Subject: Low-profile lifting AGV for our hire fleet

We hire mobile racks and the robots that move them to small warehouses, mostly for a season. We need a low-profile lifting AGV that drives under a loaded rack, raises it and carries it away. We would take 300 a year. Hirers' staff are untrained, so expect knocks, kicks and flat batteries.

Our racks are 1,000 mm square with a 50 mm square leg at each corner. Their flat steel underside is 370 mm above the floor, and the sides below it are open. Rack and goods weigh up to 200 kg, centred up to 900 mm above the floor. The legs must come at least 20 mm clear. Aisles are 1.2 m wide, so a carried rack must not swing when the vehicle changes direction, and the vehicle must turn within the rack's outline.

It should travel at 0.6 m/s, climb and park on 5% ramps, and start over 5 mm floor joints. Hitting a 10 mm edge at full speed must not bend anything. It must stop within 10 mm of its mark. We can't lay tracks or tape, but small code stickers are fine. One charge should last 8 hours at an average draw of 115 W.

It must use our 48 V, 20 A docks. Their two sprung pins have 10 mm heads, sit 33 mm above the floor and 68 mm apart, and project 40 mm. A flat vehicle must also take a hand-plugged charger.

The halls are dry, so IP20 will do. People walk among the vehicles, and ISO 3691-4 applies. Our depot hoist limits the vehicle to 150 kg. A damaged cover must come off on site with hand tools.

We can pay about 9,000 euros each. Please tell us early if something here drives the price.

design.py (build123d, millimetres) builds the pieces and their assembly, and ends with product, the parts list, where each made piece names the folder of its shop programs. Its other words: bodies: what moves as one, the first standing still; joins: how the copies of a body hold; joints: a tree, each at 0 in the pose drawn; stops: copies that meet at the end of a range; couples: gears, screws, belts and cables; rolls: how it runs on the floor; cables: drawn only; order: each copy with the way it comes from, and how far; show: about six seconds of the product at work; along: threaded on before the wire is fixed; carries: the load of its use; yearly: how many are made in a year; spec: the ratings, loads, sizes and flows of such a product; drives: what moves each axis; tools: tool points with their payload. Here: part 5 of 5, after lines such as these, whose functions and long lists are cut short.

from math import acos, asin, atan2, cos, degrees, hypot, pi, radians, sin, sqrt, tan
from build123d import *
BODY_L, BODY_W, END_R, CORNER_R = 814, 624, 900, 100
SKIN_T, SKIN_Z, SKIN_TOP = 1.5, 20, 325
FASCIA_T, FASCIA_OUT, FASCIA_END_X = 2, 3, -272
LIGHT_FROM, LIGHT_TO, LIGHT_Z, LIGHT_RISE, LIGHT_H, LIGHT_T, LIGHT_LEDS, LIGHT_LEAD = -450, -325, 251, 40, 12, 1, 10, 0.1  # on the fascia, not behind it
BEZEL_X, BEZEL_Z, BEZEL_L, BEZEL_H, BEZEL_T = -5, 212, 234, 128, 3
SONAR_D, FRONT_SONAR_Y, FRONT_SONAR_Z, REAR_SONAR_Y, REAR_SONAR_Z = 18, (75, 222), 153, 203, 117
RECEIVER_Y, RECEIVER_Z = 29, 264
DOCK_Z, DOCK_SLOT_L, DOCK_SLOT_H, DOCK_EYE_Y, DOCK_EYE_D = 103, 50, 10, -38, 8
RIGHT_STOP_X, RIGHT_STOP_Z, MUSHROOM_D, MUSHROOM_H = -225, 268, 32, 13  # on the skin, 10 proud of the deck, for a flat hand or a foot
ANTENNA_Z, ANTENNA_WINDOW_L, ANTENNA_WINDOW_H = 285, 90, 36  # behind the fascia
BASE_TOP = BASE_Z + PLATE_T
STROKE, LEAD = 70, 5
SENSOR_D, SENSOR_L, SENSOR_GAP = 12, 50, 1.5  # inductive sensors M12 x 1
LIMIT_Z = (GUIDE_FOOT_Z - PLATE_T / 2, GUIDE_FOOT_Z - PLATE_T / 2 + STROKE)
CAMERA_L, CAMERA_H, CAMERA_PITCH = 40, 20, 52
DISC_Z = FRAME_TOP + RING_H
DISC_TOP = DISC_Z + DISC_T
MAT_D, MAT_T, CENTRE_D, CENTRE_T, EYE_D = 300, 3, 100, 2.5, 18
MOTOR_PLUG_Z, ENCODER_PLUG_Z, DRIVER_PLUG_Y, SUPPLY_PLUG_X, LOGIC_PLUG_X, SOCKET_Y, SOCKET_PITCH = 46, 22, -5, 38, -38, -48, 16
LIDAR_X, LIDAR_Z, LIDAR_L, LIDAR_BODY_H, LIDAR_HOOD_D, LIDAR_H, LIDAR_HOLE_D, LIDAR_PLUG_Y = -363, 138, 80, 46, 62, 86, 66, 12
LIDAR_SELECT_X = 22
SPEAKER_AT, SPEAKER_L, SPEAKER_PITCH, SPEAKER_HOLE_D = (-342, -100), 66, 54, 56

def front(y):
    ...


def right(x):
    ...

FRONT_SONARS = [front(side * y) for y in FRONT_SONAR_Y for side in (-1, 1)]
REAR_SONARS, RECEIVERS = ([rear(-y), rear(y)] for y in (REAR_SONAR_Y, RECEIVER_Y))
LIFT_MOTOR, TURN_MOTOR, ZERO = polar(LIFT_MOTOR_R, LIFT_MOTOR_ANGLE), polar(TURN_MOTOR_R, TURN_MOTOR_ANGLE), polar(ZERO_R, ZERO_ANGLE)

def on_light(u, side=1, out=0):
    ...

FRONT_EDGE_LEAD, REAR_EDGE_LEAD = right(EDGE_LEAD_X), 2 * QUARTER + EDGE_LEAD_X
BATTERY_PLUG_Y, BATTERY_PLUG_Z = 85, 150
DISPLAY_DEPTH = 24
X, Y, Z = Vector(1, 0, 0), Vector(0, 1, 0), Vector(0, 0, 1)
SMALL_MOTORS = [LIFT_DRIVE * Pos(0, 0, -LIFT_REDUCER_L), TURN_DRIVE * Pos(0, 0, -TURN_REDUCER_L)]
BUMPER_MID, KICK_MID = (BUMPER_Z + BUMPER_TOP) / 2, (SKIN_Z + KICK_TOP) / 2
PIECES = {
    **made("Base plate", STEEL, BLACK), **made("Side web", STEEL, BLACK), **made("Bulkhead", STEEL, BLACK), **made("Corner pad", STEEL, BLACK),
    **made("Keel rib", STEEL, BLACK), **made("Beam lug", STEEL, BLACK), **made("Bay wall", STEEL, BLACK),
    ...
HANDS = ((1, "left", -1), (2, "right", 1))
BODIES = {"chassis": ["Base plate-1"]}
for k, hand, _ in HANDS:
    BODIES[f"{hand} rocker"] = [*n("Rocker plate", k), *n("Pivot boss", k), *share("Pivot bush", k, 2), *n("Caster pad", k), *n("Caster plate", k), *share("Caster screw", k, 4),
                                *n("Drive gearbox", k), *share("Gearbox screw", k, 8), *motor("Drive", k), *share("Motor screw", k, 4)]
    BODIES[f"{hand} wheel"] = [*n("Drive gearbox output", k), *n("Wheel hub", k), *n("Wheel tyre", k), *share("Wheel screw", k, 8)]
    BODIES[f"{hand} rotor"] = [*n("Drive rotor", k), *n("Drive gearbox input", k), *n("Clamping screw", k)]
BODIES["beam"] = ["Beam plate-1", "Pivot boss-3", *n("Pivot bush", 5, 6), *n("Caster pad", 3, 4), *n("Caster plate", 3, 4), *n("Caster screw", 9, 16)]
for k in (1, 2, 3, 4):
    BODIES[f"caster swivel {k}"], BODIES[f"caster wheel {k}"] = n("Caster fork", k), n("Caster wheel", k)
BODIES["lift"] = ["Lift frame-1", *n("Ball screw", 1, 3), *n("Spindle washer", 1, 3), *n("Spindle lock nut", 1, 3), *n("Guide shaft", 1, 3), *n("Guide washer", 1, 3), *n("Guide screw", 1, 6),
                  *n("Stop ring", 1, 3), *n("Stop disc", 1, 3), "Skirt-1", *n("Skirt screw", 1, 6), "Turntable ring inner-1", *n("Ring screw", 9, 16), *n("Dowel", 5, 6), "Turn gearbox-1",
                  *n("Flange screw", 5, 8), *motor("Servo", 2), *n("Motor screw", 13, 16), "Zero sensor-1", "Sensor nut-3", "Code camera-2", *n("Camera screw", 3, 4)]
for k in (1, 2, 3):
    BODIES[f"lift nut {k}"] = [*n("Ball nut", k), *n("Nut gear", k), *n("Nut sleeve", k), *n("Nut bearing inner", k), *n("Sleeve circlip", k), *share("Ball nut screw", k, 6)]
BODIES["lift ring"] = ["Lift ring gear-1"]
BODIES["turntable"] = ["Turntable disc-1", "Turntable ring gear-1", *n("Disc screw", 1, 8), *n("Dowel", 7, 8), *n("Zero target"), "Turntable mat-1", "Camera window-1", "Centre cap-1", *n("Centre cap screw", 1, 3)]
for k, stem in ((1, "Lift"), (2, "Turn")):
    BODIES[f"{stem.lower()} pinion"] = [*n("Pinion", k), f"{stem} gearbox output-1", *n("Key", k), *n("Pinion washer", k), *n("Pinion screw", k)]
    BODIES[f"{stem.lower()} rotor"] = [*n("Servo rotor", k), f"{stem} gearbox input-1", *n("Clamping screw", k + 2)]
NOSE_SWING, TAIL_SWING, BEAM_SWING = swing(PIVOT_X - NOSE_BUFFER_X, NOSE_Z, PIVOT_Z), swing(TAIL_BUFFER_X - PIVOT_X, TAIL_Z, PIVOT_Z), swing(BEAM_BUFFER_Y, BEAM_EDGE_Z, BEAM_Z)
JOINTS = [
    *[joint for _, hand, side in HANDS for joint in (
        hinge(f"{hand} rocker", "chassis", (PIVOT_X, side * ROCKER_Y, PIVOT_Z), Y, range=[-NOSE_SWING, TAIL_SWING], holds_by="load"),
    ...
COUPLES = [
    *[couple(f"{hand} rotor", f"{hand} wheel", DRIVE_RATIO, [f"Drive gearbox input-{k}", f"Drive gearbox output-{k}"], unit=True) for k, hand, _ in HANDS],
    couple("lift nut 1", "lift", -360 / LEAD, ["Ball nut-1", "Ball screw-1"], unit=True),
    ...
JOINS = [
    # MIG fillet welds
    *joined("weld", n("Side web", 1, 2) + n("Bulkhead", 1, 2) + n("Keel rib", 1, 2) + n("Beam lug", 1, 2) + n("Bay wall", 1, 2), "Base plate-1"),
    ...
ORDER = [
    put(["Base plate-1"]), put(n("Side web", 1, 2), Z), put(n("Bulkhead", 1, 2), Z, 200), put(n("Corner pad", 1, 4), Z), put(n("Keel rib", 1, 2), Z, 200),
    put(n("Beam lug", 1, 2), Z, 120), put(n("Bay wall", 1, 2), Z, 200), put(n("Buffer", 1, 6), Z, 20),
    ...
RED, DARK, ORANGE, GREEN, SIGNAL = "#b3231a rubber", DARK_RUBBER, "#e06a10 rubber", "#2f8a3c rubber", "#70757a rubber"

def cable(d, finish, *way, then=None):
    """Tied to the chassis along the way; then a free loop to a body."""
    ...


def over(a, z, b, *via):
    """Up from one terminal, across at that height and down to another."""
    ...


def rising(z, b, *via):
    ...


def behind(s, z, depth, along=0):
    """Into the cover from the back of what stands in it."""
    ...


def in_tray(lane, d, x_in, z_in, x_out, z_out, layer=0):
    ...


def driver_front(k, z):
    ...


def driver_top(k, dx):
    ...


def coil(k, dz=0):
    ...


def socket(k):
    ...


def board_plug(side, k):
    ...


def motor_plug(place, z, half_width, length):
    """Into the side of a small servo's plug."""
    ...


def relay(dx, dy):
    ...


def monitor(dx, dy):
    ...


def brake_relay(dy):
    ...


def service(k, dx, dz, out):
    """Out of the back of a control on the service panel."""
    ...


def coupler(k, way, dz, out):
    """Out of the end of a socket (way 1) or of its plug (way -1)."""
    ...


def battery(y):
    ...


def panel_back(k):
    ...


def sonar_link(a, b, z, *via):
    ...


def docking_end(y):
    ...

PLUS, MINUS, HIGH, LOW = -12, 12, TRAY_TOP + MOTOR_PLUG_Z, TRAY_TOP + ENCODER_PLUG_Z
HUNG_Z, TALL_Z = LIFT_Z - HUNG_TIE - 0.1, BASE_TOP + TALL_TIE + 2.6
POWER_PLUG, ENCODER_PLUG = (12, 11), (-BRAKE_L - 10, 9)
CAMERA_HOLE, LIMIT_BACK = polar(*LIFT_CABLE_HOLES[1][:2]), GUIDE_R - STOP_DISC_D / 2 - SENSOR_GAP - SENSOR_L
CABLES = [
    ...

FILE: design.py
    cable(5, GREEN, driver_front(2, ENCODER_PLUG_Z), (212, -132, LOW), (157, -208, LOW), (157, -208, TALL_Z), (157, -160, TALL_Z), (198, -110, TALL_Z), (198, 10, TALL_Z),
          then=("lift", *motor_plug(SMALL_MOTORS[1], *ENCODER_PLUG, 5))),
    # CAN, quick stop and safe torque off
    cable(4, SIGNAL, driver_top(4, -6), (*driver_top(4, -6)[:2], 312), (230, 218.5, 312), *in_tray(218.5, 4, 195, 312, -142, 298), *rising(298, socket(-1), (-205, 120), (-214, -16))),
    *[cable(5, SIGNAL, *over(driver_top(k, 6 * side), 322 if k == 3 else 315, driver_top(k - 1, 6 * side))) for k, side in ((4, 1), (3, -1), (2, 1))],
    cable(4, SIGNAL, *over(driver_top(1, -6), 312, battery(-BATTERY_PLUG_Y), (310, -226), (354, -206), (357, -130))),
    # safety circuit
    cable(4, SIGNAL, *rising(314, relay(36, 15), (-190, 190))[::-1], *in_tray(223, 4, -166, 314, 206, 240), (206, 170, 240), (212, 100, 248), *coil(3)[::-1]),
    cable(4, SIGNAL, *rising(308, relay(36, 5), (-190, 176))[::-1], *in_tray(223, 4, -134, 308, 129, 262, 1), (205, 106, 261), (208, 50, 262), *coil(2, 14)[::-1]),
    cable(4, SIGNAL, *rising(320, relay(29, -5), (-190, 160))[::-1], *in_tray(218.5, 4, -128, 320, 139, 320, 1), *rising(320, driver_top(4, 0), (230, 200))),
    cable(3, SIGNAL, *rising(302, relay(36, -15), (-190, 140))[::-1], *in_tray(231.5, 3, -112, 302, 127, 272, 1), (208, 90, 272), (210, -10, 272), *coil(1, 24)[::-1]),
    cable(4, SIGNAL, (LIDAR_X, -LIDAR_PLUG_Y, LIDAR_Z - 12), (LIDAR_X, -LIDAR_PLUG_Y, 96), (-345, 66, 93), (-300, 85, 166), (-257, 95, 166), *rising(311, relay(22, -15), (-257, 95))),
    cable(4, SIGNAL, (LIDAR_X + LIDAR_SELECT_X, 0, LIDAR_Z - 12), (LIDAR_X + LIDAR_SELECT_X, 0, 104), (-341, -60, 104), (-300, -78, 170), (-257, -91, 170), *rising(292, monitor(-4, 5), (-257, -91))),
    cable(5, SIGNAL, *over(monitor(-24, 5), 304, relay(-37, -15))),
    cable(4, SIGNAL, *over(relay(29, -15), 316, brake_relay(0), (-232, 80))),
    *[cable(3, SIGNAL, (LIMIT_BACK, 0, z), (70, 0, z), (44, -22, run), (x, -22, run), (x, -22, 146), (*up, high), *rising(top_z, monitor(28, dy), up))
      for z, run, x, up, high, top_z, dy in ((LIMIT_Z[0], 118, -234, (-255, -100), 150, 286, 5), (LIMIT_Z[1], 124, -228, (-253, -107), 146, 286, -5))],
    cable(4, SIGNAL, *service(0, -5, 1, 18), (-180, 250, 290), *rising(319, relay(29, 15), (-225, 200))),
    cable(3, SIGNAL, *service(0, 6, 0, 11), *service(1, -6, 0, 11)[::-1]),
    cable(4, SIGNAL, *behind(right(RIGHT_STOP_X), RIGHT_STOP_Z, 32), (-250, 250, 300), *rising(314, relay(-22, 15), (-275, 215))),
    cable(4, SIGNAL, panel_back(2), (88, -262, 190), (-138, -258, 196), (-142, -250, 314), *rising(314, relay(-29, -15), (-225, -130), (-290, -90), (-313, 60))),
    cable(3, SIGNAL, Vector(panel_back(1)) - X * 5, (83, -268, 234), (50, -268, 214), (-122, -268, 214), (-128, -254, 310), *rising(310, relay(-22, -15), (-219, -127), (-284, -85), (-306, 60))),
    cable(3, SIGNAL, *behind(FRONT_EDGE_LEAD, BUMPER_MID, 0), (-290, 298, 75), (-148, 298, 110), (-148, 298, 306), *rising(306, relay(22, 5), (-236, 229))),
    cable(3, SIGNAL, *behind(REAR_EDGE_LEAD, BUMPER_MID, 0), (326, 280, 150), (250, 270, 170), (250, 215, 204), (360, 215, 204), *coupler(1, -1, 9, 28)[::-1]),
    cable(3, SIGNAL, *coupler(1, 1, 9, 15), (228, 231.5, 204), (215, 231.5, 169.2), *in_tray(231.5, 3, 0, 0, -174, 300)[2:], *rising(300, relay(36, -5), (-215, 150))),
    # controller
    cable(5, GREEN, (LIDAR_X, LIDAR_PLUG_Y, LIDAR_Z - 12), (LIDAR_X, LIDAR_PLUG_Y, 106), (-350, 62, 106), (-300, 95, 156), (-248, 97, 156), *rising(301, socket(4), (-248, 97))),
    cable(4, GREEN, (-20, -8, 203), (-60, -8, 203), (-72, -10, 146), (-232, -10, 146), (-240, 104, 156), *rising(307, socket(3), (-248, 104))),
    cable(4, GREEN, *rising(313, socket(2), (-248, 110))[::-1], (-240, 110, 166), (-229, 60, 166), (-229, -15, 152), (-205, -15, 152), (-190, -15, HUNG_Z - 2), (-160, -15, HUNG_Z - 2), (-140, -19, HUNG_Z - 2), (-120, -19, HUNG_Z - 2),
          then=("lift", (-48, -31, 137), (*CAMERA_HOLE, 137), (*CAMERA_HOLE, 250), (-33, -31, 304), (-CAMERA_L / 2, -16, 304))),
    cable(4, SIGNAL, (BEZEL_X - 45, DISPLAY_DEPTH + SKIN_T - BODY_W / 2, 245), (BEZEL_X - 45, -255, 245), (-110, -222, 258), (-180, -200, 290), *rising(304, socket(-2), (-215, -130), (-220, -32))),
    cable(3, SIGNAL, (*SPEAKER_AT, BASE_TOP + 30), (*SPEAKER_AT, 138), (-248, -88, 160), *rising(295, socket(-4), (-248, -88))),
    cable(2, DARK, *behind(front(0), ANTENNA_Z, 0), (-370, 0, 298), *rising(298, socket(0), (-330, 0))),
    cable(4, SIGNAL, *over(board_plug(1, 5), 301, socket(-3), (-229, -100))),
    # IO board
    *[cable(3, SIGNAL, *over(monitor(dx, -7), 285, board_plug(1, k))) for k, dx in ((2, 13), (3, 21))],
    cable(3, SIGNAL, *rising(264, board_plug(1, 4), (-237, -102))[::-1], (-237, -102, 140), (-170, -105, 140), (-110, -105, HUNG_Z - 1.5), (-70, -105, HUNG_Z - 1.5),
          then=("lift", (10, -134, 138), (*ZERO, 138), (*ZERO, DISC_Z - SENSOR_GAP - SENSOR_L))),
    cable(3, SIGNAL, *rising(284, board_plug(1, 1), (-250, -165))[::-1], (-152, -298, 284), (-152, -298, 153), (-290, -298, 153), (-335, -250, 153), *behind(FRONT_SONARS[2], FRONT_SONAR_Z, 26, 4)[::-1]),
    sonar_link(FRONT_SONARS[2], FRONT_SONARS[0], FRONT_SONAR_Z), sonar_link(FRONT_SONARS[1], FRONT_SONARS[3], FRONT_SONAR_Z),
    sonar_link(FRONT_SONARS[0], FRONT_SONARS[1], FRONT_SONAR_Z, (-364, -66, 120), (-385, -40, 112), (-385, 40, 112), (-364, 66, 120)),
    cable(3, SIGNAL, *behind(LIGHT_FROM + LIGHT_LEAD * (LIGHT_TO - LIGHT_FROM), on_light(LIGHT_LEAD).origin.Z, -FASCIA_OUT), *rising(268, board_plug(-1, 0), (-345, -204))),
    cable(3, SIGNAL, *behind(right(LIGHT_FROM + LIGHT_LEAD * (LIGHT_TO - LIGHT_FROM)), on_light(LIGHT_LEAD).origin.Z, -FASCIA_OUT), (-364, 180, 255), (-364, -150, 255), *rising(274, board_plug(-1, 1), (-335, -185))),
    cable(3, SIGNAL, panel_back(0), (-98, -262, 234), (-150, -262, 250), *rising(278, board_plug(-1, 2), (-240, -240))),
    cable(3, SIGNAL, panel_back(1), (88, -246, 234), (-150, -240, 234), *rising(272, board_plug(-1, 3), (-220, -228))),
    cable(4, SIGNAL, *coil(1), (208, -110, 242), (200, -170, 240), *in_tray(-222, 4, 200, 240, -166, 266), *rising(266, board_plug(-1, 4), (-215, -218))),
    cable(4, SIGNAL, *coupler(1, 1, -9, 15), (228, 236, 186), (200, 236, 169.7), *in_tray(236, 4, 0, 0, -186, 272)[2:], (-208, 150, 272), *rising(272, board_plug(-1, 5), (-208, -170))),
    cable(4, SIGNAL, *coupler(1, -1, -9, 28), (360, 210, 186), (250, 210, 186), (250, 250, 160), (330, 235, 150), *behind(REAR_SONARS[1], REAR_SONAR_Z, 26, 4)[::-1]),
    cable(4, SIGNAL, *behind(REAR_SONARS[0], REAR_SONAR_Z, 26, 4), (352, -165, 110), (378, -150, DOCK_Z), (395, -80, DOCK_Z), docking_end(-48)),
    cable(4, SIGNAL, *behind(REAR_SONARS[1], REAR_SONAR_Z, 26, -4), (352, 165, 110), (374, 150, DOCK_Z), (395, 80, DOCK_Z), docking_end(34)),
    *[cable(4, SIGNAL, *behind(s, RECEIVER_Z, 22), (372, y, 215), (397, y, 180), (397, y, DOCK_Z + 10)) for s, y in zip(RECEIVERS, (-RECEIVER_Y + 1, RECEIVER_Y - 1))],
]

product = {
    "name": "Low-profile lifting AGV (mobile robot)",
    "yearly": 300,
    "pieces": PIECES,
    "bodies": BODIES,
    "joins": JOINS,
    "joints": JOINTS,
    "couples": COUPLES,
    "stops": [
        *[stop for k, hand, _ in HANDS for stop in ({"joint": f"{hand} rocker", "at": -NOSE_SWING, "between": [f"Rocker plate-{k}", f"Buffer-{2 * k - 1}"]},
                                                    {"joint": f"{hand} rocker", "at": TAIL_SWING, "between": [f"Rocker plate-{k}", f"Buffer-{2 * k}"]})],
        {"joint": "beam", "at": BEAM_SWING, "between": ["Beam plate-1", "Buffer-5"]}, {"joint": "beam", "at": -BEAM_SWING, "between": ["Beam plate-1", "Buffer-6"]},
        {"joint": "lift", "at": 0, "between": ["Lift frame-1", "Stop ring-4"]}, {"joint": "lift", "at": STROKE, "between": ["Stop ring-1", "Ball bushing-1"]},
    ],
    # The lift's and the turntable's ratings are their drivers' current limits; motor and gearing would give more.
    "drives": [
        *[{"joint": f"{hand} wheel", "by": [f"Drive motor-{k}", f"Drive rotor-{k}"], "rated": 28, "peak": 56, "speed": 512, "brake": True} for k, hand, _ in HANDS],
        {"joint": "lift", "by": ["Servo motor-1", "Servo rotor-1"], "rated": 3000, "peak": 6000, "speed": 10, "brake": True},
        {"joint": "turntable", "by": ["Servo motor-2", "Servo rotor-2"], "rated": 60, "peak": 120, "speed": 60, "brake": True},
    ],
    "tools": [{"on": "Turntable mat-1", "at": [0, 0, DISC_TOP + MAT_T], "payload_kg": 200}],
    "carries": [{"on": ["Turntable mat-1"], "newtons": 1962}],
    "rolls": {"along": [-1, 0, 0], "wheels": [[f"{hand} wheel", f"Wheel tyre-{k}"] for k, hand, _ in HANDS] + [[f"caster wheel {k}", f"Caster wheel-{k}"] for k in (1, 2, 3, 4)]},
    "cables": CABLES,
    "order": ORDER,
    "show": [
        {"move": {"roll": 400}, "seconds": 1.5},
        {"move": {"lift": STROKE}, "seconds": 1.5},
        {"move": {"turntable": 180}, "seconds": 1.5},
        {"move": {"roll": 0, "turntable": 360}, "seconds": 1.5},
        {"move": {"lift": 0}, "seconds": 1},
    ],
    "spec": {"size": [842, 652, 335], "grams": 120000, "volts": 48, "watts": 115, "run_hours": 8, "ip": 20},
}
